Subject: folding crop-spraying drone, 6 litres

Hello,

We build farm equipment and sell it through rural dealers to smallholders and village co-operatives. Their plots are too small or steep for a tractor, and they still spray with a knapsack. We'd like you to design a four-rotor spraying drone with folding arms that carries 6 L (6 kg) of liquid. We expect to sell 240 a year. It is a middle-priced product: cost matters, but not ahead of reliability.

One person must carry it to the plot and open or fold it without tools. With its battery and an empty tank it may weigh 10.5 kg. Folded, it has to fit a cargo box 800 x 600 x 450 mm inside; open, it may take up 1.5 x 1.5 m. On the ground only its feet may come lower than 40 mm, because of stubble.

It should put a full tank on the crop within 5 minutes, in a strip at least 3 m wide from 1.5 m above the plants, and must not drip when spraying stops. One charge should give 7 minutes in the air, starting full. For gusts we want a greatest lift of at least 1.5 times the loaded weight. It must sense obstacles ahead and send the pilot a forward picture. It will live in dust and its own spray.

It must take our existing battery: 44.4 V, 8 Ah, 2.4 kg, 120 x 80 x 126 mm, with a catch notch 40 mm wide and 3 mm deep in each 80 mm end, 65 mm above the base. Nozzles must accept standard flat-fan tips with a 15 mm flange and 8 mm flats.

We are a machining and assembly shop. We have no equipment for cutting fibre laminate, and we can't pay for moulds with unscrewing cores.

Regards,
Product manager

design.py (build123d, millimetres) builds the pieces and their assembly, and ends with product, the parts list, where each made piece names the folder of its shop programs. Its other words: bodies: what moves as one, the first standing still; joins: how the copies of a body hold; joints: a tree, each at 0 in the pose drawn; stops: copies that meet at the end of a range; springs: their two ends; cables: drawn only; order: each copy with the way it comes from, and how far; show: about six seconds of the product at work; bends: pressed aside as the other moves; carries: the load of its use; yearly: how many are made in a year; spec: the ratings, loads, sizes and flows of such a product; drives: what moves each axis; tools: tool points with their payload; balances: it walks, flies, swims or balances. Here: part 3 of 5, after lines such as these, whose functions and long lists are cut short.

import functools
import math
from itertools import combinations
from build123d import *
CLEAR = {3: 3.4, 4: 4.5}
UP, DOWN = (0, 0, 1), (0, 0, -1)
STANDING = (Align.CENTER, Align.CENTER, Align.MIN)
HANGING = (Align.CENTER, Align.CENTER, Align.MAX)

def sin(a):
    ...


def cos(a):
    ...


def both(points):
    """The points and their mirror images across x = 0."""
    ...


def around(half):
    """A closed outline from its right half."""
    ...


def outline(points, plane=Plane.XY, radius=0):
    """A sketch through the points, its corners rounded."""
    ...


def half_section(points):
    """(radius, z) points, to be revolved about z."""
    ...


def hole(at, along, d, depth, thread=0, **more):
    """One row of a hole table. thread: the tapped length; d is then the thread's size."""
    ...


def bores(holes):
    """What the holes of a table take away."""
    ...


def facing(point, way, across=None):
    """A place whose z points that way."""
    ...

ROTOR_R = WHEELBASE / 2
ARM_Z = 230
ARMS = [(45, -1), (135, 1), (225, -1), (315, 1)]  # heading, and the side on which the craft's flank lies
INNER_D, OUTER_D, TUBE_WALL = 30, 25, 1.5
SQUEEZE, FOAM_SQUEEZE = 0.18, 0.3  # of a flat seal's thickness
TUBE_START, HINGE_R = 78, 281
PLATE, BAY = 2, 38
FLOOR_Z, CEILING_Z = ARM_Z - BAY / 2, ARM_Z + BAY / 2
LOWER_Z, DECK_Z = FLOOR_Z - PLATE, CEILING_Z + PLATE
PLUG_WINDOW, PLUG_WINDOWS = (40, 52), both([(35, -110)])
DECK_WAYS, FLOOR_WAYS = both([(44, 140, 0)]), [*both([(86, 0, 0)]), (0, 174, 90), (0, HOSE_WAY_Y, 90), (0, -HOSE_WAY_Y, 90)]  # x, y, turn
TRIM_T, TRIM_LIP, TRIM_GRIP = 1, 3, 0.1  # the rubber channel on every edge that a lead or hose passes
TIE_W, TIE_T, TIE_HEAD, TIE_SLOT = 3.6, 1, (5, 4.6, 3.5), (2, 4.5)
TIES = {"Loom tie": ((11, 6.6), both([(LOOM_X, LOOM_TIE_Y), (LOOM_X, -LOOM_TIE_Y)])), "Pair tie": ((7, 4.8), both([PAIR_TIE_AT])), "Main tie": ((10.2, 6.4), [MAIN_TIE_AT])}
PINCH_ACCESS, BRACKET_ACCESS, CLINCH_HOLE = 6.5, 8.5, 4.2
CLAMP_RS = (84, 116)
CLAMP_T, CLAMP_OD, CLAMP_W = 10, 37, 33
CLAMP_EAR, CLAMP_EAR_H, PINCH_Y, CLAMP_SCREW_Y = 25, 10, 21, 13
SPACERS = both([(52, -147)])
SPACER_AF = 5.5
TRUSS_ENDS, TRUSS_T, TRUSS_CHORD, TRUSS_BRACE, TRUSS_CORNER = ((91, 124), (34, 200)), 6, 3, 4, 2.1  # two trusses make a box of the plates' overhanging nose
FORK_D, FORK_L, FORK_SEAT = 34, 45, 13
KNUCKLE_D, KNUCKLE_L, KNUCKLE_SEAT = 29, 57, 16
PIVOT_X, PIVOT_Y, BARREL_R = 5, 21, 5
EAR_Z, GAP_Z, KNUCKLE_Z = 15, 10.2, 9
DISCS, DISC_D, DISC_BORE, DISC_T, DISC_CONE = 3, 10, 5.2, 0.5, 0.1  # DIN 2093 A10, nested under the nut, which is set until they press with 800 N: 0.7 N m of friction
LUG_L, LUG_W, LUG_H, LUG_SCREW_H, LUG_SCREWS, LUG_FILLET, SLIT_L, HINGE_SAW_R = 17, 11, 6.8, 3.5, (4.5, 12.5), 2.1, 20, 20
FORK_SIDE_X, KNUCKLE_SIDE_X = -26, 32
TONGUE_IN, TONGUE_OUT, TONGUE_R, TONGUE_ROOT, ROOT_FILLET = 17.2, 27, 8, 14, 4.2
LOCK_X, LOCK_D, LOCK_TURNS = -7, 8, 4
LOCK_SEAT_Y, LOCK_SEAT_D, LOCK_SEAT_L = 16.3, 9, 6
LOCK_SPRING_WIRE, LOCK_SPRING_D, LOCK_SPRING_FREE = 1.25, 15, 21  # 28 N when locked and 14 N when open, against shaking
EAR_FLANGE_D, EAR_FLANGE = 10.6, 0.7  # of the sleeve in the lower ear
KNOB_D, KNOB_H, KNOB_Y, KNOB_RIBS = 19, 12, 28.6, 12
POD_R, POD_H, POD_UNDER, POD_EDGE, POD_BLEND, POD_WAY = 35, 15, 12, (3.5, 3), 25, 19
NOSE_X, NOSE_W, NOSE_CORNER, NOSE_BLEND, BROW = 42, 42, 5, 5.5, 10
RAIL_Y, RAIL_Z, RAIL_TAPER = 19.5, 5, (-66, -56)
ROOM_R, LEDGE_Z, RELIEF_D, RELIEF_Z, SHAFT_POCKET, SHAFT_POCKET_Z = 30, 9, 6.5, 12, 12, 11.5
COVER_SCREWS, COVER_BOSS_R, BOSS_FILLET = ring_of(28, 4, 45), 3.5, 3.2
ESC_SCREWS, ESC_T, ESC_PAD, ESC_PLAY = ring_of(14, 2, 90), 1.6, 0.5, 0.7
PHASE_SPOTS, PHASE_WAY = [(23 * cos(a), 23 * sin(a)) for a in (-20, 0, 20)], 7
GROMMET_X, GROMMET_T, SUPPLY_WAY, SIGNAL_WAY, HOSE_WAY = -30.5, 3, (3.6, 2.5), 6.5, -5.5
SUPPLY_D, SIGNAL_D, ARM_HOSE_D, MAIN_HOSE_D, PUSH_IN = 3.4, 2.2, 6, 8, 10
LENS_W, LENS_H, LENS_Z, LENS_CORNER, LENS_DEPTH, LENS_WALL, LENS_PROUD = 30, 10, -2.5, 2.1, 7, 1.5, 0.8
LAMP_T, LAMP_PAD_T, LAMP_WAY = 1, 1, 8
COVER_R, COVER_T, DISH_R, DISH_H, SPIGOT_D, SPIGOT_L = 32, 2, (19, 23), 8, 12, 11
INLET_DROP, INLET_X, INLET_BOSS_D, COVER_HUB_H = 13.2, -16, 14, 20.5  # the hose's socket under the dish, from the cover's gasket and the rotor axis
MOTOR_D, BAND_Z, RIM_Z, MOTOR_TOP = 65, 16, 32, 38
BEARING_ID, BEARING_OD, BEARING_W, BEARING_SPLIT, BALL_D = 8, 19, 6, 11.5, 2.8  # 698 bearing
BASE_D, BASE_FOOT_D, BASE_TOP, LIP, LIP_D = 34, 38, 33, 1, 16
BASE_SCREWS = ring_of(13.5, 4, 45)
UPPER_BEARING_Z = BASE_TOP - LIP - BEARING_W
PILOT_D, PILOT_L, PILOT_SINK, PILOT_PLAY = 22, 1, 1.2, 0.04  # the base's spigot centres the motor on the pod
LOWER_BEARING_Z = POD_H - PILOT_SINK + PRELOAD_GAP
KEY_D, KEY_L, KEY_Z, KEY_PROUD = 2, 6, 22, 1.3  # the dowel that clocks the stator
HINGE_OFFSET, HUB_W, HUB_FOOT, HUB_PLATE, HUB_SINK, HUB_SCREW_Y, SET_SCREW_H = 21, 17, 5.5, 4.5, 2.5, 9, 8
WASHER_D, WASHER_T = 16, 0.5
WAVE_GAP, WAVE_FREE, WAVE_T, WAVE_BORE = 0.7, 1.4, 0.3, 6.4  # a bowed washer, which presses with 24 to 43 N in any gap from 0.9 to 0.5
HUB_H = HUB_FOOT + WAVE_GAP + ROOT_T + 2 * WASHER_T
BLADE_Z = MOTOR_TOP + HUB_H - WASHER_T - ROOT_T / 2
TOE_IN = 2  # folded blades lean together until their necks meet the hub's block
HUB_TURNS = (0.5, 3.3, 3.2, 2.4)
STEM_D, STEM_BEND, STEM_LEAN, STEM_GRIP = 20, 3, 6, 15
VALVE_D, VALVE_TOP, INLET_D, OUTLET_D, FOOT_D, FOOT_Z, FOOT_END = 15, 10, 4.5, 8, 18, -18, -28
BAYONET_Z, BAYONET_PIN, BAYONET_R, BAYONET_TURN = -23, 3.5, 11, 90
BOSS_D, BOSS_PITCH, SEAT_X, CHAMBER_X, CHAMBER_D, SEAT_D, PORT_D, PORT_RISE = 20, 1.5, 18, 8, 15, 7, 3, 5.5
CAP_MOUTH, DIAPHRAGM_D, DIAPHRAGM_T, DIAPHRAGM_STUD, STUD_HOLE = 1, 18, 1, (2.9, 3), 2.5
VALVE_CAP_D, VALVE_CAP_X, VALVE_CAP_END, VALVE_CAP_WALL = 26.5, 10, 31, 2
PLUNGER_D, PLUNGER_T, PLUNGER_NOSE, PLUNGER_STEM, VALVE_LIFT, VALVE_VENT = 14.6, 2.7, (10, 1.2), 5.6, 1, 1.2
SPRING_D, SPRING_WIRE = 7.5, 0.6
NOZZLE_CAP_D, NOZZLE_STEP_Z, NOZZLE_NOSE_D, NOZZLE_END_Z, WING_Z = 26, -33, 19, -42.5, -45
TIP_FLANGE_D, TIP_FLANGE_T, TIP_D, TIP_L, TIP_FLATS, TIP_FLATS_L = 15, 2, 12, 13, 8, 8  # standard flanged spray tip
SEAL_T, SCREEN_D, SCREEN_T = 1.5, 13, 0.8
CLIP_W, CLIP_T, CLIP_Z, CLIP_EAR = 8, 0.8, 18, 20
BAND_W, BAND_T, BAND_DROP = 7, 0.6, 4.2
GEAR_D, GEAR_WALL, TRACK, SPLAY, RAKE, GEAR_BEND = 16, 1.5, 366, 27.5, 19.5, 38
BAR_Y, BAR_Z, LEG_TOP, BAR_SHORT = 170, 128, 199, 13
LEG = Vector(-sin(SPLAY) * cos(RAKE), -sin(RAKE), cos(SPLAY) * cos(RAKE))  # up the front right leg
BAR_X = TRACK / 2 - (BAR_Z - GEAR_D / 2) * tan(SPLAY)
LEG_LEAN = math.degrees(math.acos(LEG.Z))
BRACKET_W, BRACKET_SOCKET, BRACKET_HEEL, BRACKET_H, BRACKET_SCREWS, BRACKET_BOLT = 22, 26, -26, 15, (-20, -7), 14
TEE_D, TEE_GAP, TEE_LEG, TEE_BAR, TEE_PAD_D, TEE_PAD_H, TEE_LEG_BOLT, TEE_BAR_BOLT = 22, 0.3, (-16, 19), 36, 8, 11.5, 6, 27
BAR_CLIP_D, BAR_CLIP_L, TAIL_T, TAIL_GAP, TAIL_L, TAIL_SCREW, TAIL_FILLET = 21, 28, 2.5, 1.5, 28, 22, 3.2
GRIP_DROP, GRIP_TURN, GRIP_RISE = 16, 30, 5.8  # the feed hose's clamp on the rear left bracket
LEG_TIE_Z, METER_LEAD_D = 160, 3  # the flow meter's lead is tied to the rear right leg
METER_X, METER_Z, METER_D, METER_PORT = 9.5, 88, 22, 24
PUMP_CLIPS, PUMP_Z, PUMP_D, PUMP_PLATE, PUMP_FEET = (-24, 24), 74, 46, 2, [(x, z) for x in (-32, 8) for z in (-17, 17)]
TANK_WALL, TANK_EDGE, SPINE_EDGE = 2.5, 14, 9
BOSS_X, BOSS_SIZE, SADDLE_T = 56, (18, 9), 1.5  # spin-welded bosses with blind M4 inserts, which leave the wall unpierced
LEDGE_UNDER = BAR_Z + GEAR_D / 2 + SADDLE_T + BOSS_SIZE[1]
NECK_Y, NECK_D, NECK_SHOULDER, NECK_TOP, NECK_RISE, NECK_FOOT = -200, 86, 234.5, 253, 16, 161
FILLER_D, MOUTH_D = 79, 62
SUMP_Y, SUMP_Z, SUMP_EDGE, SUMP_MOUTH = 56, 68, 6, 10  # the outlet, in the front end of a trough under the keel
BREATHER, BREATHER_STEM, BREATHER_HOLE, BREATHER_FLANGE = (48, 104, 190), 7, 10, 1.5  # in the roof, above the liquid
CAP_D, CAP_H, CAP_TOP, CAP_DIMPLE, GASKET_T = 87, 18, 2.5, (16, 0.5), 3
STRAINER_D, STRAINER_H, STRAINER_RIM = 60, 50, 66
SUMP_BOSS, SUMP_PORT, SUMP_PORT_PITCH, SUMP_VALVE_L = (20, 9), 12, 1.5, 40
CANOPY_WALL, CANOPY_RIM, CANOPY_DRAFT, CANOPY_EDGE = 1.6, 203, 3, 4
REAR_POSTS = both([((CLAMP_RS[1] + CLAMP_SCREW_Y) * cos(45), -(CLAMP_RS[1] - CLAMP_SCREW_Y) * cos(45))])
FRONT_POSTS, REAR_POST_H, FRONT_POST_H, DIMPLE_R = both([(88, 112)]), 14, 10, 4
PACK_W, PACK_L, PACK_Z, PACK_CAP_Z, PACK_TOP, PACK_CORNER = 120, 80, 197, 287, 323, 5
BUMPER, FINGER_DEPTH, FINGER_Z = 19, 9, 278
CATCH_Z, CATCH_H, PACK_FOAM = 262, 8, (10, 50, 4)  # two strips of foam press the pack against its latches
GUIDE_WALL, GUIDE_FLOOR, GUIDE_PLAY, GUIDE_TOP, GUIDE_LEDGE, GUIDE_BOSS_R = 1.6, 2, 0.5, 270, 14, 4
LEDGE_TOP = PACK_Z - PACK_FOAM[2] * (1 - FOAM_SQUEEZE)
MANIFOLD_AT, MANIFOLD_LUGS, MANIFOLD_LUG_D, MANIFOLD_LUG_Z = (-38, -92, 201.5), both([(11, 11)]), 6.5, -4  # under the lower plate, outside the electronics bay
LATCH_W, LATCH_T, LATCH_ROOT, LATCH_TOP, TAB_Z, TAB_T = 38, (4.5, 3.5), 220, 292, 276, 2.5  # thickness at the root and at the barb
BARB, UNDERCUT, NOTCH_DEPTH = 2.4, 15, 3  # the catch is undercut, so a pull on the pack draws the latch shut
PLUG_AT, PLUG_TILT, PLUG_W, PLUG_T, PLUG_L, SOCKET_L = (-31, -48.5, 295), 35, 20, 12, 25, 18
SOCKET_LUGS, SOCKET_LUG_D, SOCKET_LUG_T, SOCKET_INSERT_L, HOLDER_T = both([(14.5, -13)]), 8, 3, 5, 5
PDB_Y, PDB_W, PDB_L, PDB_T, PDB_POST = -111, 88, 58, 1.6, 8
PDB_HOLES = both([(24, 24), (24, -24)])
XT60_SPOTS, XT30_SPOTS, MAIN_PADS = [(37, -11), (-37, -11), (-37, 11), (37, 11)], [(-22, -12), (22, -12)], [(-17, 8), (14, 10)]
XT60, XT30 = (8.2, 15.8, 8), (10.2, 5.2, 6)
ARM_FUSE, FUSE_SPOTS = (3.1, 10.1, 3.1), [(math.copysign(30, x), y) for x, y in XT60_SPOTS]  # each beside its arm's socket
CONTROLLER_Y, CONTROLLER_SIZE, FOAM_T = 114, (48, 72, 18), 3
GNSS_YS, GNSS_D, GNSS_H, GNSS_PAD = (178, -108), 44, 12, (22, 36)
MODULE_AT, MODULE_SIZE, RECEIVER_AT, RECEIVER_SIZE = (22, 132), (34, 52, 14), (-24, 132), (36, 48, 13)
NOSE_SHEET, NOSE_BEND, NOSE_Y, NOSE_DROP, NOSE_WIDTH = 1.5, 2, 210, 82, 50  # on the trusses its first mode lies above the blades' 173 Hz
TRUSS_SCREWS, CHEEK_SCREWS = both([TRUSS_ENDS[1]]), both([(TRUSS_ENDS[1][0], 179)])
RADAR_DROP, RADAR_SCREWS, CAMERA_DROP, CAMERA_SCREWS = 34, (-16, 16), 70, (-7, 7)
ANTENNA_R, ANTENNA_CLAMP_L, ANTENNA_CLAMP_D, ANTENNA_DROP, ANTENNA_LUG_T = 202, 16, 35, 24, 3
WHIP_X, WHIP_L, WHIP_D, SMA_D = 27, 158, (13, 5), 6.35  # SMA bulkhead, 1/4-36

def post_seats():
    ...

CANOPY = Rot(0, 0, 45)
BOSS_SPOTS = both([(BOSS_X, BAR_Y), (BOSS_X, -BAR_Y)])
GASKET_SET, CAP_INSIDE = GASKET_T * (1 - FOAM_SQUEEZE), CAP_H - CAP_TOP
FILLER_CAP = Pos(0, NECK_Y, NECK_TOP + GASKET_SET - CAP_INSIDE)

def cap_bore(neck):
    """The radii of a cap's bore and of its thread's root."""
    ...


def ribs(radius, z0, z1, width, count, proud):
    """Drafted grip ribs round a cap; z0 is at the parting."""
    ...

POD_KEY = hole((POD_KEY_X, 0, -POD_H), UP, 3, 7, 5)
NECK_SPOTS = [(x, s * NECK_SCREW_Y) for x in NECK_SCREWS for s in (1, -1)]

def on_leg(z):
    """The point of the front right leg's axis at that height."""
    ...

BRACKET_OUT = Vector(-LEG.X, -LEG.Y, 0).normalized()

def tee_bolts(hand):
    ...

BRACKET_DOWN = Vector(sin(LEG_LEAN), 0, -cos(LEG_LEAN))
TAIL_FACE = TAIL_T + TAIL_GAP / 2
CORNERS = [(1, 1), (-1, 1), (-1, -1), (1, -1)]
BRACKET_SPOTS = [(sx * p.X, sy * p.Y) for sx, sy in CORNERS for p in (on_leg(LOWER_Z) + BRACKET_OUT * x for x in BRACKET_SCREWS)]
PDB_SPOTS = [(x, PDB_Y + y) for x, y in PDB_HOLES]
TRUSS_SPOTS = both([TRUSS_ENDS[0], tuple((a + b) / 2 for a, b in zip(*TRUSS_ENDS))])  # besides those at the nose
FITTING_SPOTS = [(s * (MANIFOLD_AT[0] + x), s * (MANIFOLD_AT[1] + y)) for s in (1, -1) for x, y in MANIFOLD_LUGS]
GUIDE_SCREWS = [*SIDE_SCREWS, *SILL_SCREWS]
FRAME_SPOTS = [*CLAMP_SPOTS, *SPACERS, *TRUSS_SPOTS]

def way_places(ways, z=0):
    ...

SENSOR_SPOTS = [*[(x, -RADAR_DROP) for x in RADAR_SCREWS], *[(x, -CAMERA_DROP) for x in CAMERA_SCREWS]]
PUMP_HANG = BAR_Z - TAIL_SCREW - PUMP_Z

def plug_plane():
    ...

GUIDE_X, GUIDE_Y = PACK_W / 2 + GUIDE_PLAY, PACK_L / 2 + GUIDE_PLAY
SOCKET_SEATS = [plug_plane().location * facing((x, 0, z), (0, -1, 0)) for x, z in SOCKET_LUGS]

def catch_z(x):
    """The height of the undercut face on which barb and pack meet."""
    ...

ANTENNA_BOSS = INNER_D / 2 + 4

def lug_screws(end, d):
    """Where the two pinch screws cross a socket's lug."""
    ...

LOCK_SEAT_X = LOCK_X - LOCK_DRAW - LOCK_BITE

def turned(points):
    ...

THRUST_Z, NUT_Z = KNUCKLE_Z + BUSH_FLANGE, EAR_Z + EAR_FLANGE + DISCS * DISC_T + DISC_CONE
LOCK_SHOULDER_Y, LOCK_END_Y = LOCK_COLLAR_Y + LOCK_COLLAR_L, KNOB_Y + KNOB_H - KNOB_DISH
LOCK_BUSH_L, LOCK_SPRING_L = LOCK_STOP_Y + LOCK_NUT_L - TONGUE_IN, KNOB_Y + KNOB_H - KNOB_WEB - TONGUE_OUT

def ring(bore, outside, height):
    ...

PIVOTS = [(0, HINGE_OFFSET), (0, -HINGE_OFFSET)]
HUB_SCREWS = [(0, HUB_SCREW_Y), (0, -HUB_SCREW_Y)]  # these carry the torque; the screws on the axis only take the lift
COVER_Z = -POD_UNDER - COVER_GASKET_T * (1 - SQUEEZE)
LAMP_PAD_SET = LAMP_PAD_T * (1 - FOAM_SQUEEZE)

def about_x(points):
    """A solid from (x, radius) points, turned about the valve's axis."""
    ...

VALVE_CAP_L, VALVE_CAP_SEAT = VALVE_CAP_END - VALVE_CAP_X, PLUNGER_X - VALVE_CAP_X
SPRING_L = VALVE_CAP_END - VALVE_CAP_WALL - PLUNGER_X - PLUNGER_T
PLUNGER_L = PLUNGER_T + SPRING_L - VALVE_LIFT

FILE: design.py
def make_valve_cap():
    """z = 0 is the rim. Its shoulder clamps the diaphragm's edge; the spring's room is vented."""
    r, seat, roof = VALVE_CAP_D / 2, VALVE_CAP_SEAT, VALVE_CAP_L - VALVE_CAP_WALL
    with BuildPart() as cap:
        revolve(half_section([(BOSS_D / 2 + 0.5, 0), (r, 0), (r - 0.3, seat + 1.5), (r - 6, VALVE_CAP_L), (VALVE_VENT / 2, VALVE_CAP_L), (VALVE_VENT / 2, roof),
                              (SPRING_D / 2 + 0.2, roof), (SPRING_D / 2 + 0.3, roof - 2), (CHAMBER_D / 2, seat + 4), (CHAMBER_D / 2 + 0.1, seat), (BOSS_D / 2, seat),
                              (BOSS_D / 2, CAP_MOUTH), (BOSS_D / 2 + 0.3, CAP_MOUTH)]), Axis.Z)
        add(ribs(r, 0, seat + 1, 3, 8, 1.1))
    return cap.part


def make_diaphragm():
    """Its stud plugs into the plunger."""
    stud, top = DIAPHRAGM_STUD[0] / 2, DIAPHRAGM_T + DIAPHRAGM_STUD[1]
    return turned([(0, 0), (DIAPHRAGM_D / 2, 0), (DIAPHRAGM_D / 2, DIAPHRAGM_T), (stud, DIAPHRAGM_T), (stud - 0.05, top - 0.6), (stud - 0.5, top), (0, top)])


def make_plunger():
    """The nose leaves the diaphragm a free ring in which to flex, the flange guides, and the stem ends the lift."""
    stem, nose, step = PLUNGER_STEM / 2, PLUNGER_NOSE[0] / 2, PLUNGER_NOSE[1]
    return turned([(STUD_HOLE / 2, 0), (nose, 0), (nose, step), (PLUNGER_D / 2, step), (PLUNGER_D / 2, PLUNGER_T), (stem, PLUNGER_T), (stem, PLUNGER_L - 0.5),
                   (stem - 0.5, PLUNGER_L), (STUD_HOLE / 2, PLUNGER_L)])


def make_valve_spring():
    return ring(SPRING_D - 2 * SPRING_WIRE, SPRING_D, SPRING_L)


SEAL_Z = FOOT_END - SEAL_T * (1 - SQUEEZE)
TIP_Z = SEAL_Z - TIP_FLANGE_T


def make_nozzle_cap():
    """A quarter turn brings its grooves to a stop on the holder's pins, and its slot holds the tip's flats: the fan always lies across the flight."""
    r, nose = NOZZLE_CAP_D / 2, NOZZLE_NOSE_D / 2
    with BuildPart() as cap:
        revolve(half_section([(FOOT_D / 2 + 0.5, FOOT_Z), (r, FOOT_Z), (r - 0.4, NOZZLE_STEP_Z + 1.5), (nose + 0.4, NOZZLE_STEP_Z - 0.5), (nose - 0.4, NOZZLE_END_Z + 1.5),
                              (nose - 1.6, NOZZLE_END_Z), (TIP_D / 2 + 0.1, NOZZLE_END_Z), (TIP_D / 2 + 0.25, TIP_Z), (TIP_FLANGE_D / 2 + 0.2, TIP_Z), (TIP_FLANGE_D / 2 + 0.25, SEAL_Z),
                              (FOOT_D / 2 + 0.1, SEAL_Z), (FOOT_D / 2 + 0.1, FOOT_Z - 0.5)]), Axis.Z)
        with BuildSketch(Plane.XY.offset(NOZZLE_END_Z)):
            Circle(TIP_D / 2 + 0.4)
            Rectangle(2 * TIP_D, TIP_FLATS + 0.2, mode=Mode.SUBTRACT)
        extrude(amount=SEAL_Z - TIP_L + TIP_FLATS_L - 0.5 - NOZZLE_END_Z)
        # bayonet: a way in for each pin, and the groove that it then follows
        way_in, reach = BAYONET_PIN + 0.2, BAYONET_R + 0.4
        with Locations((0, 0, BAYONET_Z + BAYONET_PIN / 2)):
            Box(2 * reach, way_in, 10, align=STANDING, mode=Mode.SUBTRACT)
            Box(2 * reach, way_in, way_in, align=HANGING, mode=Mode.SUBTRACT)
            Box(way_in, 2 * reach, way_in, align=HANGING, mode=Mode.SUBTRACT)
            with PolarLocations(0, 2):
                Cylinder(reach, way_in, BAYONET_TURN, align=(Align.MIN, Align.MIN, Align.MAX), mode=Mode.SUBTRACT)
        # two wings guard the tip
        for s in (1, -1):
            for z, y0, y1, t in ((NOZZLE_STEP_Z + 2, nose - 1.3, r - 1, 2.2), (WING_Z, nose - 1, r - 2, 1.6)):
                with BuildSketch(Plane.XY.offset(z)):
                    with Locations((0, s * (y0 + y1) / 2)):
                        Rectangle(t, y1 - y0)
            loft(ruled=True)
    return cap.part


def make_tip_seal():
    return ring(9, FOOT_D - 1, SEAL_T)


def make_cap_gasket():
    """Closed-cell sponge, which follows the moulded neck under a hand's torque."""
    return ring(STRAINER_RIM + 1, 2 * cap_bore(FILLER_D)[1] + 0.8, GASKET_T)


def make_strainer():
    """A slotted basket; z = 0 under its rim."""
    r, wall = STRAINER_D / 2, 1.5
    with BuildPart() as basket:
        revolve(half_section([(0, -STRAINER_H), (r - 3, -STRAINER_H), (r, 0), (STRAINER_RIM / 2, 0), (STRAINER_RIM / 2, wall), (r - wall, wall),
                              (r - 3 - wall, -STRAINER_H + wall), (0, -STRAINER_H + wall)]), Axis.Z)
        with Locations((0, 0, -STRAINER_H - 1)):
            with PolarLocations(r - 3, 24):
                Box(24, 1, STRAINER_H - 6, align=STANDING, mode=Mode.SUBTRACT)
    return basket.part


# ================================================================ bought pieces
HEADS = {"ISO7380": {3: (5.7, 1.65, 2), 4: (7.6, 2.2, 2.5), 5: (9.5, 2.75, 3)}, "ISO4762": {3: (5.5, 3, 2.5), 4: (7, 4, 3)}, "TAPPING": {2.9: (5.5, 2.4, 2)}}
LOCKNUTS = {3: (5.5, 2.4, 4), 4: (7, 3.2, 5), 5: (8, 4.7, 6.2)}


@functools.cache
def make_screw(name):
    standard, size = name.split()
    d, length = map(float, size.lstrip("M").split("x"))
    head, height, key = HEADS[standard][d]
    crown = [(head / 2, height - 0.3), (head / 2 - 0.3, height)] if standard == "ISO4762" else [(head / 2, 0.15 * height), (0.42 * head, 0.55 * height), (0.25 * head, height)]
    point = 0.8 * d if standard == "TAPPING" else 0.12 * d
    with BuildPart() as screw:
        revolve(half_section([(0, -length), (d / 2 - min(point, 0.4 * d), -length), (d / 2, point - length), (d / 2, 0), (head / 2, 0), *crown, (0, height)]), Axis.Z)
        with BuildSketch(Plane.XY.offset(height)):
            RegularPolygon(key / 2, 6, major_radius=False)
        extrude(amount=-0.6 * height, mode=Mode.SUBTRACT)
    return screw.part


def hexagon(flats, height, bore=0):
    with BuildPart() as piece:
        with BuildSketch():
            RegularPolygon(flats / 2, 6, major_radius=False)
            if bore:
                Circle(bore / 2, mode=Mode.SUBTRACT)
        extrude(amount=height)
    return piece.part


def make_locknut(d):
    flats, body, height = LOCKNUTS[d]
    with BuildPart() as nut:
        add(hexagon(flats, body, d))
        add(ring(d, flats - 0.4, height))
    return nut.part


def make_insert(length):
    return turned([(1.5, 0), (2, 0), (2, -length), (1.5, -length)])


def post_holes(height):
    depth = min(7, height / 2)
    return [hole((0, 0, 0), UP, 3, depth, depth), hole((0, 0, height), DOWN, 3, depth, depth)]


def make_post(height):
    with BuildPart() as post:
        add(hexagon(SPACER_AF, height))
        add(bores(post_holes(height)), mode=Mode.SUBTRACT)
    return post.part


def make_stud_post(height, stud):
    with BuildPart() as post:
        add(hexagon(SPACER_AF, height))
        Cylinder(1.5, stud, align=HANGING)
        add(bores(post_holes(height)[1:]), mode=Mode.SUBTRACT)
    return post.part


def block(size, corner, holes=()):
    """A cased unit standing on z = 0."""
    with BuildPart() as unit:
        with BuildSketch():
            RectangleRounded(*size[:2], corner)
        extrude(amount=size[2])
        chamfer(unit.faces().sort_by(Axis.Z)[-1].edges(), 1)
        if holes:
            add(bores(holes), mode=Mode.SUBTRACT)
    return unit.part


RADAR_HOLES = [hole((x, 0, 0), UP, 3, 7, 6) for x in RADAR_SCREWS]
CAMERA_HOLES = [hole((x, 0, 0), UP, 3, 7, 6) for x in CAMERA_SCREWS]


def make_camera():
    with BuildPart() as camera:
        add(block((24, 22, 14), 3, CAMERA_HOLES))
        with Locations((0, 0, 14)):
            Cylinder(7, 9, align=STANDING)
    return camera.part


def make_gnss():
    return turned([(0, 0), (GNSS_D / 2, 0), (GNSS_D / 2, GNSS_H - 4), (GNSS_D / 2 - 5, GNSS_H), (0, GNSS_H)])


def finger_recesses():
    """In the pack's ends, so that a finger gets behind each latch."""
    with BuildPart() as recesses:
        with Locations(*both([(PACK_W / 2, 0, FINGER_Z)])):
            Box(2 * FINGER_DEPTH, PACK_L - 2 * BUMPER, PACK_TOP - FINGER_Z, align=STANDING)
    return recesses.part


def make_battery_case():
    with BuildPart() as case:
        with BuildSketch(Plane.XY.offset(PACK_Z)):
            RectangleRounded(PACK_W, PACK_L, PACK_CORNER)
        extrude(amount=PACK_CAP_Z - PACK_Z)
        chamfer(case.faces().sort_by(Axis.Z)[0].edges(), 2)
        # the long sides lie a little below the corner guards
        with Locations((0, PACK_L / 2, PACK_Z), (0, -PACK_L / 2, PACK_Z)):
            Box(PACK_W - 2 * BUMPER, 1.6, PACK_TOP, align=STANDING, mode=Mode.SUBTRACT)
        face, floor = PACK_W / 2, PACK_W / 2 - NOTCH_DEPTH
        notch = [(face, CATCH_Z), (floor, catch_z(floor)), (floor, CATCH_Z + CATCH_H), (face, CATCH_Z + CATCH_H)]
        for s in (1, -1):
            extrude(outline([(s * x, z) for x, z in notch], Plane.XZ), LATCH_W / 2 + 1, both=True, mode=Mode.SUBTRACT)
        add(finger_recesses(), mode=Mode.SUBTRACT)
    return case.part


HANDLE_REACH, HANDLE_RISE, HANDLE_W, HANDLE_T, CAP_BAND = (57, 45), 19, 6, 3, 11


def make_battery_top():
    with BuildPart() as top:
        with BuildSketch(Plane.XY.offset(PACK_CAP_Z)):
            RectangleRounded(PACK_W - 1, PACK_L - 1, PACK_CORNER)
        extrude(amount=CAP_BAND)
        with BuildSketch(Plane.XY.offset(PACK_CAP_Z)):
            RectangleRounded(PACK_W - 3, PACK_L - 3, PACK_CORNER)
        extrude(amount=PACK_TOP - PACK_CAP_Z - 2)
        chamfer(top.faces().sort_by(Axis.Z)[-1].edges(), 2)
        # bumpers at the corners, banded like the sides, and two sunk panels between them
        for size, height in ((BUMPER, PACK_TOP - PACK_CAP_Z + 1), (BUMPER + 1, CAP_BAND)):
            with BuildSketch(Plane.XY.offset(PACK_CAP_Z)):
                with GridLocations(PACK_W - BUMPER, PACK_L - BUMPER, 2, 2):
                    RectangleRounded(size, size, 3)
            extrude(amount=height)
        with Locations((0, -20, PACK_TOP - 3), (0, 20, PACK_TOP - 3)):
            Box(66, 24, 2, align=STANDING, mode=Mode.SUBTRACT)
        add(finger_recesses(), mode=Mode.SUBTRACT)
        # the carrying strap: an arch from each pair of bumpers, which lean together into one grip
        for reach, side in zip(HANDLE_REACH, (1, -1)):
            foot = Vector(0, side * (PACK_L - BUMPER) / 2, PACK_TOP - 3)
            rise = Vector(0, -side, PACK_TOP + HANDLE_RISE) - foot
            with BuildSketch(Plane(foot, x_dir=(1, 0, 0), z_dir=Vector(1, 0, 0).cross(rise))):
                Ellipse(reach, rise.length)
                Ellipse(reach - HANDLE_W, rise.length - HANDLE_W, mode=Mode.SUBTRACT)
                Rectangle(PACK_W, PACK_W, align=(Align.CENTER, Align.MAX), mode=Mode.SUBTRACT)
            extrude(amount=HANDLE_T / 2, both=True)
    return top.part

def make_power_plug():
    with BuildPart() as plug:
        Box(PLUG_W, PLUG_T, PLUG_L, align=STANDING)
        chamfer(plug.edges().group_by(Axis.Z)[-1] + plug.edges().filter_by(Axis.Z), 1.2)
        with Locations((0, -PLUG_T / 2, PLUG_L - 9)):
            with Locations((0, 0, -3), (0, 0, 0), (0, 0, 3)):
                Box(12, 1, 1.2, mode=Mode.SUBTRACT)
    return plug.part


def make_power_socket():
    with BuildPart() as socket_body:
        with BuildSketch(Plane.XZ):
            SlotArc(Edge.make_line(*SOCKET_LUGS), SOCKET_LUG_D)
            with Locations(*SOCKET_LUGS):
                Circle(CLEAR[3] / 2, mode=Mode.SUBTRACT)
        extrude(amount=SOCKET_LUG_T)
        Box(PLUG_W, PLUG_T, SOCKET_L, align=HANGING)
    return socket_body.part


def make_antenna():
    with BuildPart() as antenna:
        add(about_x([(-10, 0), (-10, SMA_D / 2), (0, SMA_D / 2), (0, 4.5), (6, 4.5), (6, 5.5), (WHIP_X - 3, 5.5), (WHIP_X - 3, 0)]))
        with Locations((WHIP_X, 0, 0)):
            Cylinder(WHIP_D[0] / 2, 9, rotation=(90, 0, 0))
            add(turned([(0, -3), (WHIP_D[0] / 2 - 0.3, -3), (WHIP_D[0] / 2 - 0.3, -30), (WHIP_D[1] / 2, -WHIP_L + 1), (WHIP_D[1] / 2 - 1, -WHIP_L), (0, -WHIP_L)]))
    return antenna.part


def push_in(hose, length):
    """One socket of a push-in fitting along z, with its release collar."""
    r = hose / 2 + 2.5 + (hose > ARM_HOSE_D)
    return turned([(0, 0), (r - 1, 0), (r, length - 12), (r, length - 3), (r - 1.5, length - 3), (r - 1.5, length - 1.5), (r - 0.3, length - 1.5), (r - 0.3, length), (0, length)])


def fitting(ports, stem=None):
    """Push-in sockets round a common centre. ports: hose, length and direction of each. stem: a barb's diameter, its length, and the drop to its collar's face."""
    least = min(hose for hose, length, way in ports)
    with BuildPart() as body:
        Sphere(least / 2 + 2 + (least > ARM_HOSE_D))
        for hose, length, way in ports:
            with Locations(facing((0, 0, 0), way)):
                add(push_in(hose, length))
        if stem:
            d, reach, drop = stem
            with Locations((0, 0, -drop)):
                Cylinder(d / 2 + 1, drop, align=STANDING)
                Cylinder(d / 2, reach, align=HANGING)
            add(bores([hole((0, 0, 1), DOWN, d / 2, drop + reach + 1)]), mode=Mode.SUBTRACT)
        if len(ports) > 2:
            Sphere(least / 2 - 0.5, mode=Mode.SUBTRACT)
        add(bores([h for hose, length, way in ports for h in (hole((0, 0, 0), way, hose - 2, length), hole(Vector(way) * length, -Vector(way), hose, PUSH_IN))]), mode=Mode.SUBTRACT)
    return body.part


VENT_ELBOW_L, VENT_ELBOW_STEM, BREATHER_VALVE_AT, BREATHER_VALVE_L = 18, (BREATHER_STEM, 7, 6), (135, 72, 146), 34
LINE_ELBOW_AT, LINE_ELBOW_L, TEE_L, FEED_L = (84, -BAR_Y + 3, 92), 24, 17, 20
ARM_PORTS = [(ARM_HOSE_D, TEE_L, way) for way in ((1, 0, 0), (0, 1, 0))]
METER_PLUG_AT, METER_PLUG_WAY, METER_PLUG_L = (130, 36, 180), (-1, 4, 3), 26


def hung_fitting(ports):
    """With two fixing lugs, which reach up to the lower plate."""
    with BuildPart() as body:
        with BuildSketch(Plane.XY.offset(MANIFOLD_LUG_Z)):
            with Locations(*MANIFOLD_LUGS):
                Circle(MANIFOLD_LUG_D / 2)
        extrude(amount=LOWER_Z - MANIFOLD_AT[2] - MANIFOLD_LUG_Z)
        for x, y in MANIFOLD_LUGS:
            extrude(outline([(x * 0.45, y * 0.45), (x, y * 0.45), (x, y), (x * 0.45, y)]), 1.5, both=True)
        add(fitting([*ARM_PORTS, *ports]))
        add(bores([hole((x, y, MANIFOLD_LUG_Z), UP, CLEAR[3], 20) for x, y in MANIFOLD_LUGS]), mode=Mode.SUBTRACT)
    return body.part


def make_rear_manifold():
    """The 8 mm feed comes in from the left, and the link to the front leaves toward the tail."""
    return hung_fitting([(MAIN_HOSE_D, FEED_L, (-1, 0, 0)), (ARM_HOSE_D, TEE_L, (0, -1, 0))])


def make_front_tee():
    return hung_fitting([(ARM_HOSE_D, TEE_L, (-1, 0, 0))])


def make_clinch_nut():
    return turned([(1.5, -0.9), (CLINCH_HOLE / 2, -0.9), (CLINCH_HOLE / 2, 0), (3.15, 0), (3.15, 1.5), (1.5, 1.5)])


def make_edge_trim(opening):
    """A rubber channel round a window of a plate that lies on z = 0."""
    with BuildPart() as trim:
        with BuildSketch(Plane.XY.offset(-TRIM_T)):
            add(opening)
            offset(amount=TRIM_LIP)
            add(offset(opening, -TRIM_T, mode=Mode.PRIVATE), mode=Mode.SUBTRACT)
        extrude(amount=PLATE + 2 * TRIM_T)
        fillet([e for f in trim.faces().filter_by(Axis.Z) for e in f.inner_wires()[0].edges()], TRIM_T)
        with BuildSketch(Plane.XY.offset(TRIM_GRIP)):
            add(opening)
            offset(amount=2 * TRIM_LIP)
            add(opening, mode=Mode.SUBTRACT)
        extrude(amount=PLATE - 2 * TRIM_GRIP, mode=Mode.SUBTRACT)
    return trim.part


def cable_tie(loop, head_at):
    """A strap round the loop, which lies in z = 0, and its head, which stands along y."""
    with BuildPart() as tie:
        with BuildSketch():
            add(loop)
            offset(amount=TIE_T)
            add(loop, mode=Mode.SUBTRACT)
        extrude(amount=TIE_W / 2, both=True)
        with Locations(facing((0, head_at + TIE_T / 2, 0), (0, 1, 0), (1, 0, 0))):
            Box(*TIE_HEAD, align=STANDING)
    return tie.part


def make_deck_tie(name):
    """Through two slots of the deck, whose top is y = 0."""
    width, height = TIES[name][0]
    with BuildSketch() as loop:
        add(outline(around([(width / 2, -PLATE), (width / 2, height)])))
        fillet(loop.vertices().group_by(Axis.Y)[-1], 2)
    return cable_tie(loop.sketch, height)


def make_leg_tie():
    """Round the leg and the lead, which lies toward -y."""
    leg, wire = GEAR_D / 2, METER_LEAD_D / 2
    lean = math.degrees(math.asin((leg - wire) / (leg + wire)))
    with BuildSketch() as loop:
        Circle(leg)
        with Locations((0, -leg - wire)):
            Circle(wire)
        add(outline(around([(wire * cos(lean), -leg - wire - wire * sin(lean)), (leg * cos(lean), -leg * sin(lean))])))
    return cable_tie(loop.sketch, leg)


def make_line_elbow():
    with BuildPart() as elbow:
        add(fitting([(MAIN_HOSE_D, LINE_ELBOW_L, way) for way in ((-1, 0, 0), (0, 1, 0))]))
        # its fixing lug
        with BuildSketch(Plane.XZ):
            add(outline([(-9, 5), (6, 5), (6, 16), (-16, 16), (-16, 10), (-9, 10)], radius=2))
            with Locations((-3, 12)):
                Circle(CLEAR[3] / 2, mode=Mode.SUBTRACT)
        extrude(amount=3, both=True)
    return elbow.part


def make_breather_valve():
    """Lets air in at its foot, and nothing out."""
    with BuildPart() as valve:
        add(push_in(ARM_HOSE_D, BREATHER_VALVE_L))
        revolve(half_section([(0, -7), (5, -7), (7.5, -4), (7.5, 20), (5, 23), (0, 23)]), Axis.Z)
        add(bores([hole((0, 0, -7), UP, 3, BREATHER_VALVE_L), hole((0, 0, BREATHER_VALVE_L), DOWN, ARM_HOSE_D, PUSH_IN)]), mode=Mode.SUBTRACT)
    return valve.part


SUMP_STUD = SUMP_BOSS[1] - 1


def make_sump_valve():
    """Drawn open; z = 0 bears on the boss. Shut, it lets the hose be pulled, and then drains the tank into a can."""
    with BuildPart() as valve:
        add(hexagon(SUMP_PORT + 3, 5))
        Cylinder(SUMP_PORT / 2, SUMP_STUD, align=HANGING)
        add(push_in(MAIN_HOSE_D, SUMP_VALVE_L))
        with Locations((0, 0, 16)):
            Cylinder(6, 12, rotation=(0, 90, 0), align=STANDING)
            with Locations((14, 0, 0)):
                Box(6, 4, 20)
        add(bores([hole((0, 0, -SUMP_STUD), UP, MAIN_HOSE_D - 2, SUMP_VALVE_L), hole((0, 0, SUMP_VALVE_L), DOWN, MAIN_HOSE_D, PUSH_IN)]), mode=Mode.SUBTRACT)
    return valve.part


def make_collar():
    return ring(MAIN_HOSE_D, 17, 4)


def make_hose_grip():
    """A snap-in ring on a pad; the hose runs along x."""
    with BuildPart() as grip:
        Box(12, 12, 1.2, align=STANDING)
        with BuildSketch(Plane.YZ):
            with Locations((0, GRIP_RISE)):
                Circle(5.2)
                Circle(4, mode=Mode.SUBTRACT)
                Rectangle(5, 6, align=(Align.CENTER, Align.MIN), mode=Mode.SUBTRACT)
        extrude(amount=3, both=True)
    return grip.part


def make_meter_plug():
    return turned([(0, 0), (2.5, 0), (4, 6), (4, 9), (5, 9), (5, 17), (4, 17), (4, METER_PLUG_L - 6), (2.5, METER_PLUG_L), (0, METER_PLUG_L)])


METER_HOLES = [hole((0, TAIL_FACE, BAR_Z - TAIL_SCREW - METER_Z), (0, 1, 0), 4, 6, 6)]
METER_Y = 3


def make_flow_meter():
    """With a push-in socket for 8 mm hose at each end."""
    r, floor = MAIN_HOSE_D / 2, METER_PORT - PUSH_IN
    half = [(floor, r - 1), (floor, r), (METER_PORT, r), (METER_PORT, r + 2.5), (METER_PORT - 3, r + 2.5), (METER_PORT - 3, r + 1.5), (16, r + 1.5), (13, METER_D / 2 - 2), (6, METER_D / 2)]
    with BuildPart() as meter:
        with Locations((0, METER_Y, 0)):
            add(about_x(around(half)))
        with Locations((0, TAIL_FACE, 5)):
            Box(22, 6, 21, align=(Align.CENTER, Align.MIN, Align.MIN))
        add(bores(METER_HOLES), mode=Mode.SUBTRACT)
    return meter.part


PUMP_AXIS, PUMP_SPLIT, PUMP_PORT_X, PUMP_PORTS = PUMP_D / 2 + 3, 16, -72, (-9, 9)
PUMP_HOLES = [hole((x, y, -PUMP_AXIS), UP, 4, 10, 9.5) for x, y in PUMP_FEET]


def make_pump_body():
    """x along its shaft, the feet toward -z, the ports at -x."""
    with BuildPart() as pump:
        add(about_x([(-60, 0), (-60, PUMP_D / 2 - 6), (-56, PUMP_D / 2 - 2), (-38, PUMP_D / 2 - 2), (-38, PUMP_D / 2), (PUMP_SPLIT - 4, PUMP_D / 2), (PUMP_SPLIT, PUMP_D / 2 - 4), (PUMP_SPLIT, 0)]))
        with Locations((-12, 0, -PUMP_AXIS)):
            Box(50, 44, 11, align=STANDING)
        with Locations(*[facing((PUMP_PORT_X, y, 0), (1, 0, 0)) for y in PUMP_PORTS]):
            Cylinder(6, 14, align=STANDING)
        add(bores([*PUMP_HOLES, hole((PUMP_SPLIT, 0, 0), (-1, 0, 0), 6.04, 20), *[hole((PUMP_PORT_X, y, 0), (1, 0, 0), MAIN_HOSE_D, PUSH_IN) for y in PUMP_PORTS]]), mode=Mode.SUBTRACT)
    return pump.part


def make_pump_rotor():
    with BuildPart() as rotor:
        add(about_x([(PUMP_SPLIT - 20, 0), (PUMP_SPLIT - 20, 3), (PUMP_SPLIT + 0.5, 3), (PUMP_SPLIT + 0.5, 20), (PUMP_SPLIT + 20, 20), (PUMP_SPLIT + 24, 16), (PUMP_SPLIT + 24, 0)]))
    return rotor.part


BOSS_HOLES = [hole((0, 0, 0), UP, 4, BOSS_SIZE[1] - 0.8, BOSS_SIZE[1] - 0.8)]


def make_tank_boss():
    """z = 0 bears on the saddle washer."""
    (d, height) = BOSS_SIZE
    with BuildPart() as boss:
        revolve(half_section([(0, 0), (d / 2 - 2, 0), (d / 2 - 2, height - 4), (d / 2, height - 2), (d / 2, height), (0, height)]), Axis.Z)
        add(bores(BOSS_HOLES), mode=Mode.SUBTRACT)
    return boss.part


def make_saddle_washer():
    """The origin is on the tube's axis, which runs along x."""
    with BuildPart() as saddle:
        with Locations((0, 0, GEAR_D / 2 + SADDLE_T)):
            Cylinder(BOSS_SIZE[0] / 2 - 2, 5, align=HANGING)
            Hole(CLEAR[4] / 2)
        Cylinder(GEAR_D / 2, GEAR_D, rotation=(0, 90, 0), mode=Mode.SUBTRACT)
    return saddle.part


def make_breather_grommet():
    """Squeezed in the tank's wall, and bulging behind it."""
    r, bore, head = BREATHER_HOLE / 2 + 0.25, BREATHER_STEM / 2 - 0.15, BREATHER_HOLE / 2 + 2
    return turned([(bore, -BREATHER_FLANGE), (head, -BREATHER_FLANGE), (head, 0), (r, 0), (r, TANK_WALL), (r + 0.2, TANK_WALL + 0.8), (r + 0.2, TANK_WALL + 1.6), (r - 0.4, 6), (bore, 6)])


def make_lock_spring():
    return ring(LOCK_SPRING_D - 2 * LOCK_SPRING_WIRE, LOCK_SPRING_D, LOCK_SPRING_L)


STEM_TURN = STEM_BEND / math.radians(STEM_LEAN)
STEM_END = Pos(STEM_TURN, 0, -SPIGOT_L) * Rot(0, -STEM_LEAN, 0) * Pos(-STEM_TURN, 0, -STEM_GRIP)


def make_stem_hose():
    """It carries the nozzle and feeds it. It keeps a little of the reel's curve, which leans the nozzle outward."""
    with BuildPart() as hose:
        with BuildLine() as path:
            Line((0, 0, 0), (0, 0, -SPIGOT_L))
            bend = TangentArc((0, 0, -SPIGOT_L), (STEM_END * Pos(0, 0, STEM_GRIP)).position, tangent=DOWN)
            Line(bend @ 1, STEM_END.position)
        with BuildSketch():
            Circle(STEM_D / 2)
            Circle(SPIGOT_D / 2 - 0.1, mode=Mode.SUBTRACT)
        sweep(path=path.wire())
    return hose.part


def make_hose_clip():
    with BuildPart() as clip:
        Cylinder(STEM_D / 2 + CLIP_T, CLIP_W)
        for s in (1, -1):
            with Locations(Rot(0, 0, s * 14) * Pos(-(CLIP_EAR + STEM_D / 2) / 2, 0)):
                Box(CLIP_EAR - STEM_D / 2, CLIP_T, CLIP_W)
                Box(CLIP_EAR - STEM_D / 2 - 3.6, 2, CLIP_W - 3.6, mode=Mode.SUBTRACT)
        Cylinder(STEM_D / 2 - 0.1, CLIP_W, mode=Mode.SUBTRACT)
    return clip.part


def make_ear_clamp():
    with BuildPart() as clamp:
        Cylinder(STEM_D / 2 + BAND_T, BAND_W)
        with Locations((STEM_D / 2 + 1, 0)):
            Box(4, 5, BAND_W)
            Box(4 - 2 * BAND_T, 5 - 2 * BAND_T, BAND_W, mode=Mode.SUBTRACT)
        Cylinder(STEM_D / 2 - 0.1, BAND_W, mode=Mode.SUBTRACT)
    return clamp.part


def make_spray_tip():
    with BuildPart() as tip:
        revolve(half_section([(4, 0), (TIP_FLANGE_D / 2, 0), (TIP_FLANGE_D / 2, -TIP_FLANGE_T), (TIP_D / 2, -TIP_FLANGE_T), (TIP_D / 2, -TIP_L + 2), (TIP_D / 2 - 2, -TIP_L),
                              (0.5, -TIP_L), (0.5, -TIP_L + 3), (3, -TIP_L + 6), (3, -TIP_FLANGE_T)]), Axis.Z)
        with BuildSketch(Plane.XY.offset(-TIP_L)):
            Circle(TIP_D)
            Rectangle(2 * TIP_D, TIP_FLATS, mode=Mode.SUBTRACT)
        extrude(amount=TIP_FLATS_L, mode=Mode.SUBTRACT)
        extrude(outline([(-1, -TIP_L), (1, -TIP_L), (0, -TIP_L + 2)], Plane.YZ), TIP_D, both=True, mode=Mode.SUBTRACT)
    return tip.part


def make_tip_screen():
    with BuildPart() as screen:
        revolve(half_section([(3, -SCREEN_T), (SCREEN_D / 2, -SCREEN_T), (SCREEN_D / 2, 0), (4, 0), (4, 8), (0, 8), (0, 7), (3, 7)]), Axis.Z)
        with Locations((0, 0, 4)):
            Box(10, 2, 4, mode=Mode.SUBTRACT)
            Box(2, 10, 4, mode=Mode.SUBTRACT)
    return screen.part


# ================================================================ where each copy sits
ARM = [Rot(0, 0, heading) * Pos(0, 0, ARM_Z) for heading, flank in ARMS]
FLANK = [flank for heading, flank in ARMS]
HINGE = [a * Pos(HINGE_R, 0) * Rot(90 - 90 * f, 0, 0) for a, f in zip(ARM, FLANK)]  # one hinge for all arms, turned over on two
PIVOT = [a * Pos(HINGE_R + PIVOT_X, f * PIVOT_Y) for a, f in zip(ARM, FLANK)]
KNOB = [h * facing((LOCK_X, 0, 0), (0, -1, 0)) for h in HINGE]  # z is the distance from the arm's axis
CLAMP = [a * Pos(r, 0) * Rot(0, 0, 90 + 90 * f) for a, f in zip(ARM, FLANK) for r in CLAMP_RS]
POD = [a * Pos(ROTOR_R, 0) for a in ARM]
LAMP = [p * facing((NOSE_X - LENS_DEPTH + LAMP_PAD_SET, 0, LENS_Z), (1, 0, 0), (0, 1, 0)) for p in POD]
BELL = [p * Rot(0, 0, turn) for p, turn in zip(POD, HUB_TURNS)]
HUB = [b * Pos(0, 0, MOTOR_TOP) for b in BELL]
BLADE = [[b * Pos(x, y, BLADE_Z) * Rot(0, 0, 180 + math.copysign(TOE_IN, y)) for x, y in PIVOTS] for b in BELL]
STEM = [Pos(p.position) * Pos(0, 0, COVER_Z - COVER_HUB_H) * Rot(0, 0, 0 if p.position.X > 0 else 180) for p in POD]
VALVE = [s * STEM_END * Pos(0, 0, -VALVE_TOP) for s in STEM]
INLET = [p * facing((INLET_X, 0, COVER_Z - INLET_DROP), (-1, 0, 0)) for p in POD]
ANTENNA = [a * Pos(ANTENNA_R, 0) for a in ARM[2:]]
BRACKET = [facing((sx * on_leg(LEG_TOP).X, sy * on_leg(LEG_TOP).Y, LEG_TOP), UP, (sx * BRACKET_OUT.X, sy * BRACKET_OUT.Y, 0)) for sx, sy in CORNERS]
TEE = {hand: [facing((sx * BAR_X, sy * BAR_Y, BAR_Z), Vector(sx, 0, 0).cross(Vector(0, sy * LEG.Y, LEG.Z)) * hand, (sx, 0, 0)) for sx, sy in CORNERS] for hand in (1, -1)}
TEE_OUTER = [(TEE[-sx * sy][k], -sx * sy) for k, (sx, sy) in enumerate(CORNERS)]
PUMP_BACK = facing((0, BAR_Y + TAIL_FACE, PUMP_Z), (0, 1, 0), (-1, 0, 0))
PUMP = PUMP_BACK * Pos(0, 0, PUMP_PLATE + PUMP_AXIS)
NOSE = Pos(0, NOSE_Y, LOWER_Z)
PDB = Pos(0, PDB_Y, FLOOR_Z + PDB_POST)
REAR_FITTING, FRONT_FITTING = Pos(MANIFOLD_AT), Rot(0, 0, 180) * Pos(MANIFOLD_AT)
TRUSS = [facing((x, y, ARM_Z), UP, (math.copysign(TRUSS_ENDS[1][0], x) - x, TRUSS_ENDS[1][1] - y, 0)) for x, y in TRUSS_SPOTS[2:]]
LEG_TIE = facing((on_leg(LEG_TIE_Z).X, -on_leg(LEG_TIE_Z).Y, LEG_TIE_Z), (LEG.X, -LEG.Y, LEG.Z), (0, -LEG.Z, -LEG.Y))
VENT_ELBOW = Pos(BREATHER) * Pos(0, 0, BREATHER_FLANGE + VENT_ELBOW_STEM[2])
SUMP_OUT = facing((0, SUMP_Y + SUMP_BOSS[1], SUMP_Z), (0, 1, 0), (1, 0, 0))
METER_PLUG = facing(METER_PLUG_AT, METER_PLUG_WAY)
HOSE_GRIP = BRACKET[2] * Pos(BRACKET_DOWN * GRIP_DROP) * Rot(0, 90 - LEG_LEAN, 0) * Pos(0, 0, BRACKET_W / 2) * Rot(0, 0, GRIP_TURN)
FLIP = Rot(180, 0, 0)
OUTWARD = Rot(0, 90, 0)


def each(frames, *places):
    return [frame * place for frame in frames for place in places]


def on_top(spots, z):
    return [Pos(x, y, z) for x, y in spots]


def under(spots, z):
    return [Pos(x, y, z) * FLIP for x, y in spots]


def lug_places(end, d):
    return [facing((x, LUG_W / 2, z), (0, 1, 0)) for x, z in lug_screws(end, d)]


def side_places(x, d):
    return [facing((x, s * d / 2, 0), (0, s, 0)) for s in (1, -1)]


PLACES = {
    "Lower plate": [Pos(0, 0, LOWER_Z)],
    "Upper plate": [Pos(0, 0, CEILING_Z)],
    "Root clamp": CLAMP,
    "Pinch screw": each(CLAMP, Pos(0, PINCH_Y, CLAMP_EAR_H / 2)),
    "Key screw": each(CLAMP[1::2], facing((0, -CLAMP_OD / 2, 0), (0, -1, 0))),
    "Frame spacer": on_top(SPACERS, FLOOR_Z),
    "Nose truss": TRUSS,
    "Floor screw": under(FRAME_SPOTS, LOWER_Z),
    "Deck screw": on_top([p for p in [*FRAME_SPOTS, *TRUSS_SCREWS] if all(math.dist(p, q) > 1 for q in REAR_POSTS)], DECK_Z),
    "Way trim": [*way_places(FLOOR_WAYS, LOWER_Z), *way_places(DECK_WAYS, CEILING_Z)],
    "Plug window trim": on_top(PLUG_WINDOWS, CEILING_Z),
    "Well trim": [Pos(0, 0, CEILING_Z)],
    **{name: [facing((x, y, DECK_Z), (0, -1, 0), (1, 0, 0)) for x, y in spots] for name, (loop, spots) in TIES.items()},
    "Rear post": on_top(REAR_POSTS, DECK_Z),
    "Front post": on_top(FRONT_POSTS, DECK_Z),
    "Post screw": under(FRONT_POSTS, CEILING_Z),
    "Canopy": [CANOPY],
    "Canopy screw": [Pos(x, y, z + CANOPY_WALL) for x, y, z in post_seats()],
    "Battery guide": [Pos()],
    "Guide screw": under(GUIDE_SCREWS, LOWER_Z),
    "Battery pad": on_top(both([(GUIDE_X - GUIDE_LEDGE / 2 - 1, 0)]), LEDGE_TOP),
    "Battery case": [Pos()],
    "Battery top": [Pos()],
    "Power plug": [plug_plane().location],
    "Power socket": [plug_plane().location],
    "Socket insert": SOCKET_SEATS,
    "Socket screw": each(SOCKET_SEATS, Pos(0, 0, SOCKET_LUG_T)),
    "Board post": on_top(PDB_SPOTS, FLOOR_Z),
    "Board post screw": under(PDB_SPOTS, LOWER_Z),
    "Distribution board": [PDB],
    "Board screw": each([PDB], *on_top(PDB_HOLES, PDB_T)),
    "Arm socket": each([PDB], *on_top(XT60_SPOTS, PDB_T)),
    "Arm plug": each([PDB], *on_top(XT60_SPOTS, PDB_T + XT60[2])),
    "Arm fuse": each([PDB], *on_top(FUSE_SPOTS, PDB_T)),
    "Service socket": each([PDB], *on_top(XT30_SPOTS, PDB_T)),
    "Service plug": each([PDB], *on_top(XT30_SPOTS, PDB_T + XT30[2])),
    "Power module": [Pos(*MODULE_AT, FLOOR_Z)],
    "Receiver": [Pos(*RECEIVER_AT, FLOOR_Z)],
    "Controller pad": [Pos(0, CONTROLLER_Y, DECK_Z)],
    "Flight controller": [Pos(0, CONTROLLER_Y, DECK_Z + FOAM_T)],
    "Satellite antenna": [Pos(0, GNSS_YS[0], DECK_Z)],
    "Antenna pad": [Pos(0, GNSS_YS[1], DECK_Z)],
    "Heading antenna": [Pos(0, GNSS_YS[1], DECK_Z + FOAM_T)],
    "Nose bracket": [NOSE],
    "Nose screw": under([*TRUSS_SCREWS, *CHEEK_SCREWS], LOWER_Z - NOSE_SHEET),
    "Nose nut": on_top(CHEEK_SCREWS, FLOOR_Z),
    "Radar": [NOSE * facing((0, 0, -RADAR_DROP), (0, 1, 0), (1, 0, 0))],
    "Camera": [NOSE * facing((0, 0, -CAMERA_DROP), (0, 1, 0), (1, 0, 0))],
    "Sensor screw": [NOSE * facing((x, -NOSE_SHEET, z), (0, -1, 0)) for x, z in SENSOR_SPOTS],
    "Antenna clamp": ANTENNA,
    "Antenna insert": each(ANTENNA, *side_places(0, 2 * ANTENNA_BOSS)),
    "Antenna screw": each(ANTENNA, *side_places(0, INNER_D + 2 * 5)),
    "Antenna": each(ANTENNA, Pos(0, 0, -ANTENNA_DROP)),
    "Antenna nut": each(ANTENNA, facing((-ANTENNA_LUG_T, 0, -ANTENNA_DROP), (-1, 0, 0), (0, 1, 0))),
    # landing gear
    "Skid": [Pos(), Rot(0, 0, 180)],
    "Leg bracket": BRACKET,
    "Bracket screw": on_top(BRACKET_SPOTS, FLOOR_Z),
    "Leg bolt": [b * Pos(BRACKET_DOWN * BRACKET_BOLT) * facing((0, -sx * sy * BRACKET_W / 2, 0), (0, -sx * sy, 0)) for b, (sx, sy) in zip(BRACKET, CORNERS)],
    "Leg nut": [b * Pos(BRACKET_DOWN * BRACKET_BOLT) * facing((0, sx * sy * BRACKET_W / 2, 0), (0, sx * sy, 0)) for b, (sx, sy) in zip(BRACKET, CORNERS)],
    "Crossbar": [Pos(0, BAR_Y, BAR_Z), Pos(0, -BAR_Y, BAR_Z) * Rot(0, 0, 180)],
    "Left tee": TEE[1],
    "Right tee": TEE[-1],
    "Tee bolt": [t * Pos(p) * Pos(0, 0, TEE_PAD_H) for t, hand in TEE_OUTER for p in tee_bolts(hand)],
    "Tee nut": [t * Pos(p) * Pos(0, 0, -TEE_PAD_H) * FLIP for t, hand in TEE_OUTER for p in tee_bolts(hand)],
    # tank and plumbing
    "Tank": [Pos()],
    "Tank boss": on_top(BOSS_SPOTS, LEDGE_UNDER - BOSS_SIZE[1]),
    "Saddle washer": on_top(BOSS_SPOTS, BAR_Z),
    "Tank screw": under(BOSS_SPOTS, BAR_Z - GEAR_D / 2),
    "Strainer": [Pos(0, NECK_Y, NECK_TOP)],
    "Cap gasket": [FILLER_CAP * Pos(0, 0, CAP_INSIDE - GASKET_T)],
    "Filler cap": [FILLER_CAP],
    "Sump boss": [SUMP_OUT * Pos(0, 0, -SUMP_BOSS[1])],
    "Sump valve": [SUMP_OUT],
    "Breather grommet": [facing(BREATHER, DOWN)],
    "Breather elbow": [VENT_ELBOW],
    "Breather valve": [Pos(BREATHER_VALVE_AT)],
    "Bar clip": [Pos(METER_X, -BAR_Y, BAR_Z), *[Pos(x, BAR_Y, BAR_Z) for x in PUMP_CLIPS]],
    "Flow meter": [Pos(METER_X, -BAR_Y, METER_Z)],
    "Meter screw": [facing((METER_X, -BAR_Y - TAIL_FACE, BAR_Z - TAIL_SCREW), (0, -1, 0))],
    "Line elbow": [Pos(LINE_ELBOW_AT)],
    "Elbow collar": [Pos(LINE_ELBOW_AT) * facing((-LINE_ELBOW_L, 0, 0), (-1, 0, 0))],
    "Hose grip": [HOSE_GRIP],
    "Leg tie": [LEG_TIE],
    "Rear manifold": [REAR_FITTING],
    "Meter plug": [METER_PLUG],
    "Front tee": [FRONT_FITTING],
    "Fitting nut": on_top(FITTING_SPOTS, FLOOR_Z),
    "Fitting screw": each([REAR_FITTING, FRONT_FITTING], *under(MANIFOLD_LUGS, MANIFOLD_LUG_Z)),
    "Pump plate": [PUMP_BACK],
    "Pump body": [PUMP],
    "Pump rotor": [PUMP],
    "Pump screw": each([PUMP_BACK], *under(PUMP_FEET, 0)),
    "Clip bolt": each([PUMP_BACK], *on_top([(x, PUMP_HANG) for x in PUMP_CLIPS], PUMP_PLATE)),
    "Clip nut": each([PUMP_BACK], *under([(x, PUMP_HANG) for x in PUMP_CLIPS], -2 * TAIL_FACE)),
    # arms
    "Inner tube": each(ARM, Pos(TUBE_START, 0)),
    "Hinge fork": HINGE,
    "Fork lug screw": each(HINGE, *lug_places(-FORK_L, FORK_D)),
    "Fork side screw": each(HINGE, *side_places(FORK_SIDE_X, FORK_D)),
    "Ear sleeve": each(PIVOT, Pos(0, 0, -EAR_Z) * FLIP),
    "Pivot pin": each(PIVOT, Pos(0, 0, THRUST_Z)),
    "Pivot nut": each(PIVOT, Pos(0, 0, -NUT_Z) * FLIP),
    "Lock seat": each(HINGE, facing((LOCK_SEAT_X, -LOCK_SEAT_Y, 0), (0, -1, 0))),
    "Pivot bush": each(HINGE, Pos(PIVOT_X, PIVOT_Y, KNUCKLE_Z), Pos(PIVOT_X, PIVOT_Y, -KNUCKLE_Z) * FLIP),
    "Pivot spring": each(PIVOT, *[Pos(0, 0, -EAR_Z - EAR_FLANGE - n * DISC_T) * FLIP for n in range(DISCS)]),
    "Hinge knuckle": HINGE,
    "Knuckle lug screw": each(HINGE, *lug_places(KNUCKLE_L, KNUCKLE_D)),
    "Knuckle side screw": each(HINGE, *side_places(KNUCKLE_SIDE_X, KNUCKLE_D)),
    "Lock bush": each(KNOB, Pos(0, 0, TONGUE_IN)),
    "Lock screw": KNOB,
    "Lock spring": each(KNOB, Pos(0, 0, TONGUE_OUT)),
    "Knob": each(KNOB, Pos(0, 0, KNOB_Y)),
    "Knob screw": each(KNOB, Pos(0, 0, LOCK_END_Y)),
    "Outer tube": each(ARM, Pos(HINGE_R + KNUCKLE_SEAT, 0)),
    # pods
    "Pod": POD,
    "Neck screw": each(POD, *on_top(NECK_SPOTS, RAIL_Z)),
    "Pod key screw": each(POD, Pos(POD_KEY["at"]) * FLIP),
    "Grommet": each(POD, facing((GROMMET_X, 0, 0), (-1, 0, 0), (0, -1, 0))),
    "Heat pad": each(POD, Pos(0, 0, LEDGE_Z) * FLIP),
    "Speed controller": each(POD, Pos(0, 0, LEDGE_Z - ESC_PAD) * FLIP),
    "Phase socket": each(POD, *under(PHASE_SPOTS, LEDGE_Z - ESC_PAD)),
    "Controller screw": each(POD, *under(ESC_SCREWS, LEDGE_Z - ESC_PAD - ESC_T)),
    "Lamp pad": each(LAMP, Pos(0, 0, -LAMP_PAD_SET)),
    "Lamp board": LAMP,
    "Lens": each(LAMP, Pos(0, 0, LAMP_T)),
    "Cover gasket": each(POD, Pos(0, 0, COVER_Z)),
    "Pod cover": each(POD, Pos(0, 0, COVER_Z)),
    "Inlet cartridge": INLET,
    "Cover screw": each(POD, *under(COVER_SCREWS, COVER_Z - COVER_T)),
    # motors
    "Motor base": POD,
    "Motor screw": each(POD, *under(BASE_SCREWS, RELIEF_Z)),
    "Stator key": each(POD, Pos(BASE_D / 2 + KEY_PROUD - KEY_L, 0, KEY_Z) * OUTWARD),
    "Stator": POD,

    "Phase seal": each(POD, *on_top(PHASE_SPOTS, POD_H)),
    "Bearing outer ring": each(POD, Pos(0, 0, UPPER_BEARING_Z), Pos(0, 0, LOWER_BEARING_Z)),
    "Bearing inner ring": each(POD, Pos(0, 0, UPPER_BEARING_Z), Pos(0, 0, LOWER_BEARING_Z)),
    "Bearing spacer": each(POD, Pos(0, 0, LOWER_BEARING_Z + BEARING_W)),
    "Preload washer": each(POD, Pos(0, 0, POD_H - PILOT_SINK)),
    "Shaft": BELL,
    "Shaft washer": each(BELL, Pos(0, 0, LOWER_BEARING_Z - 1)),
    "Shaft screw": each(BELL, Pos(0, 0, LOWER_BEARING_Z - 1) * FLIP),
    "Bell": BELL,
    "Magnet ring": BELL,
    # propellers
    "Hub": HUB,
    "Hub plate": each(HUB, Pos(0, 0, HUB_H)),
    "Hub screw": each(HUB, *on_top(HUB_SCREWS, HUB_H + HUB_PLATE - HUB_SINK)),
    "Centre screw": each(HUB, Pos(0, 0, HUB_H + HUB_PLATE - HUB_SINK)),
    "Hub side screw": each(HUB, *[Rot(0, 0, turn) * Pos(BEARING_ID / 2 + 4.98, 0, SET_SCREW_H) * OUTWARD for turn in (0, 180)]),
    "Blade screw": each(HUB, *on_top(PIVOTS, HUB_H + HUB_PLATE - HUB_SINK)),
    "Blade sleeve": each(HUB, *on_top(PIVOTS, HUB_FOOT)),
    "Blade spring": each(HUB, *on_top(PIVOTS, HUB_FOOT)),
    "Lower blade washer": each(HUB, *on_top(PIVOTS, HUB_FOOT + WAVE_GAP)),
    "Upper blade washer": each(HUB, *on_top(PIVOTS, HUB_H - WASHER_T)),
    "Anticlockwise blade": [*BLADE[0], *BLADE[2]],
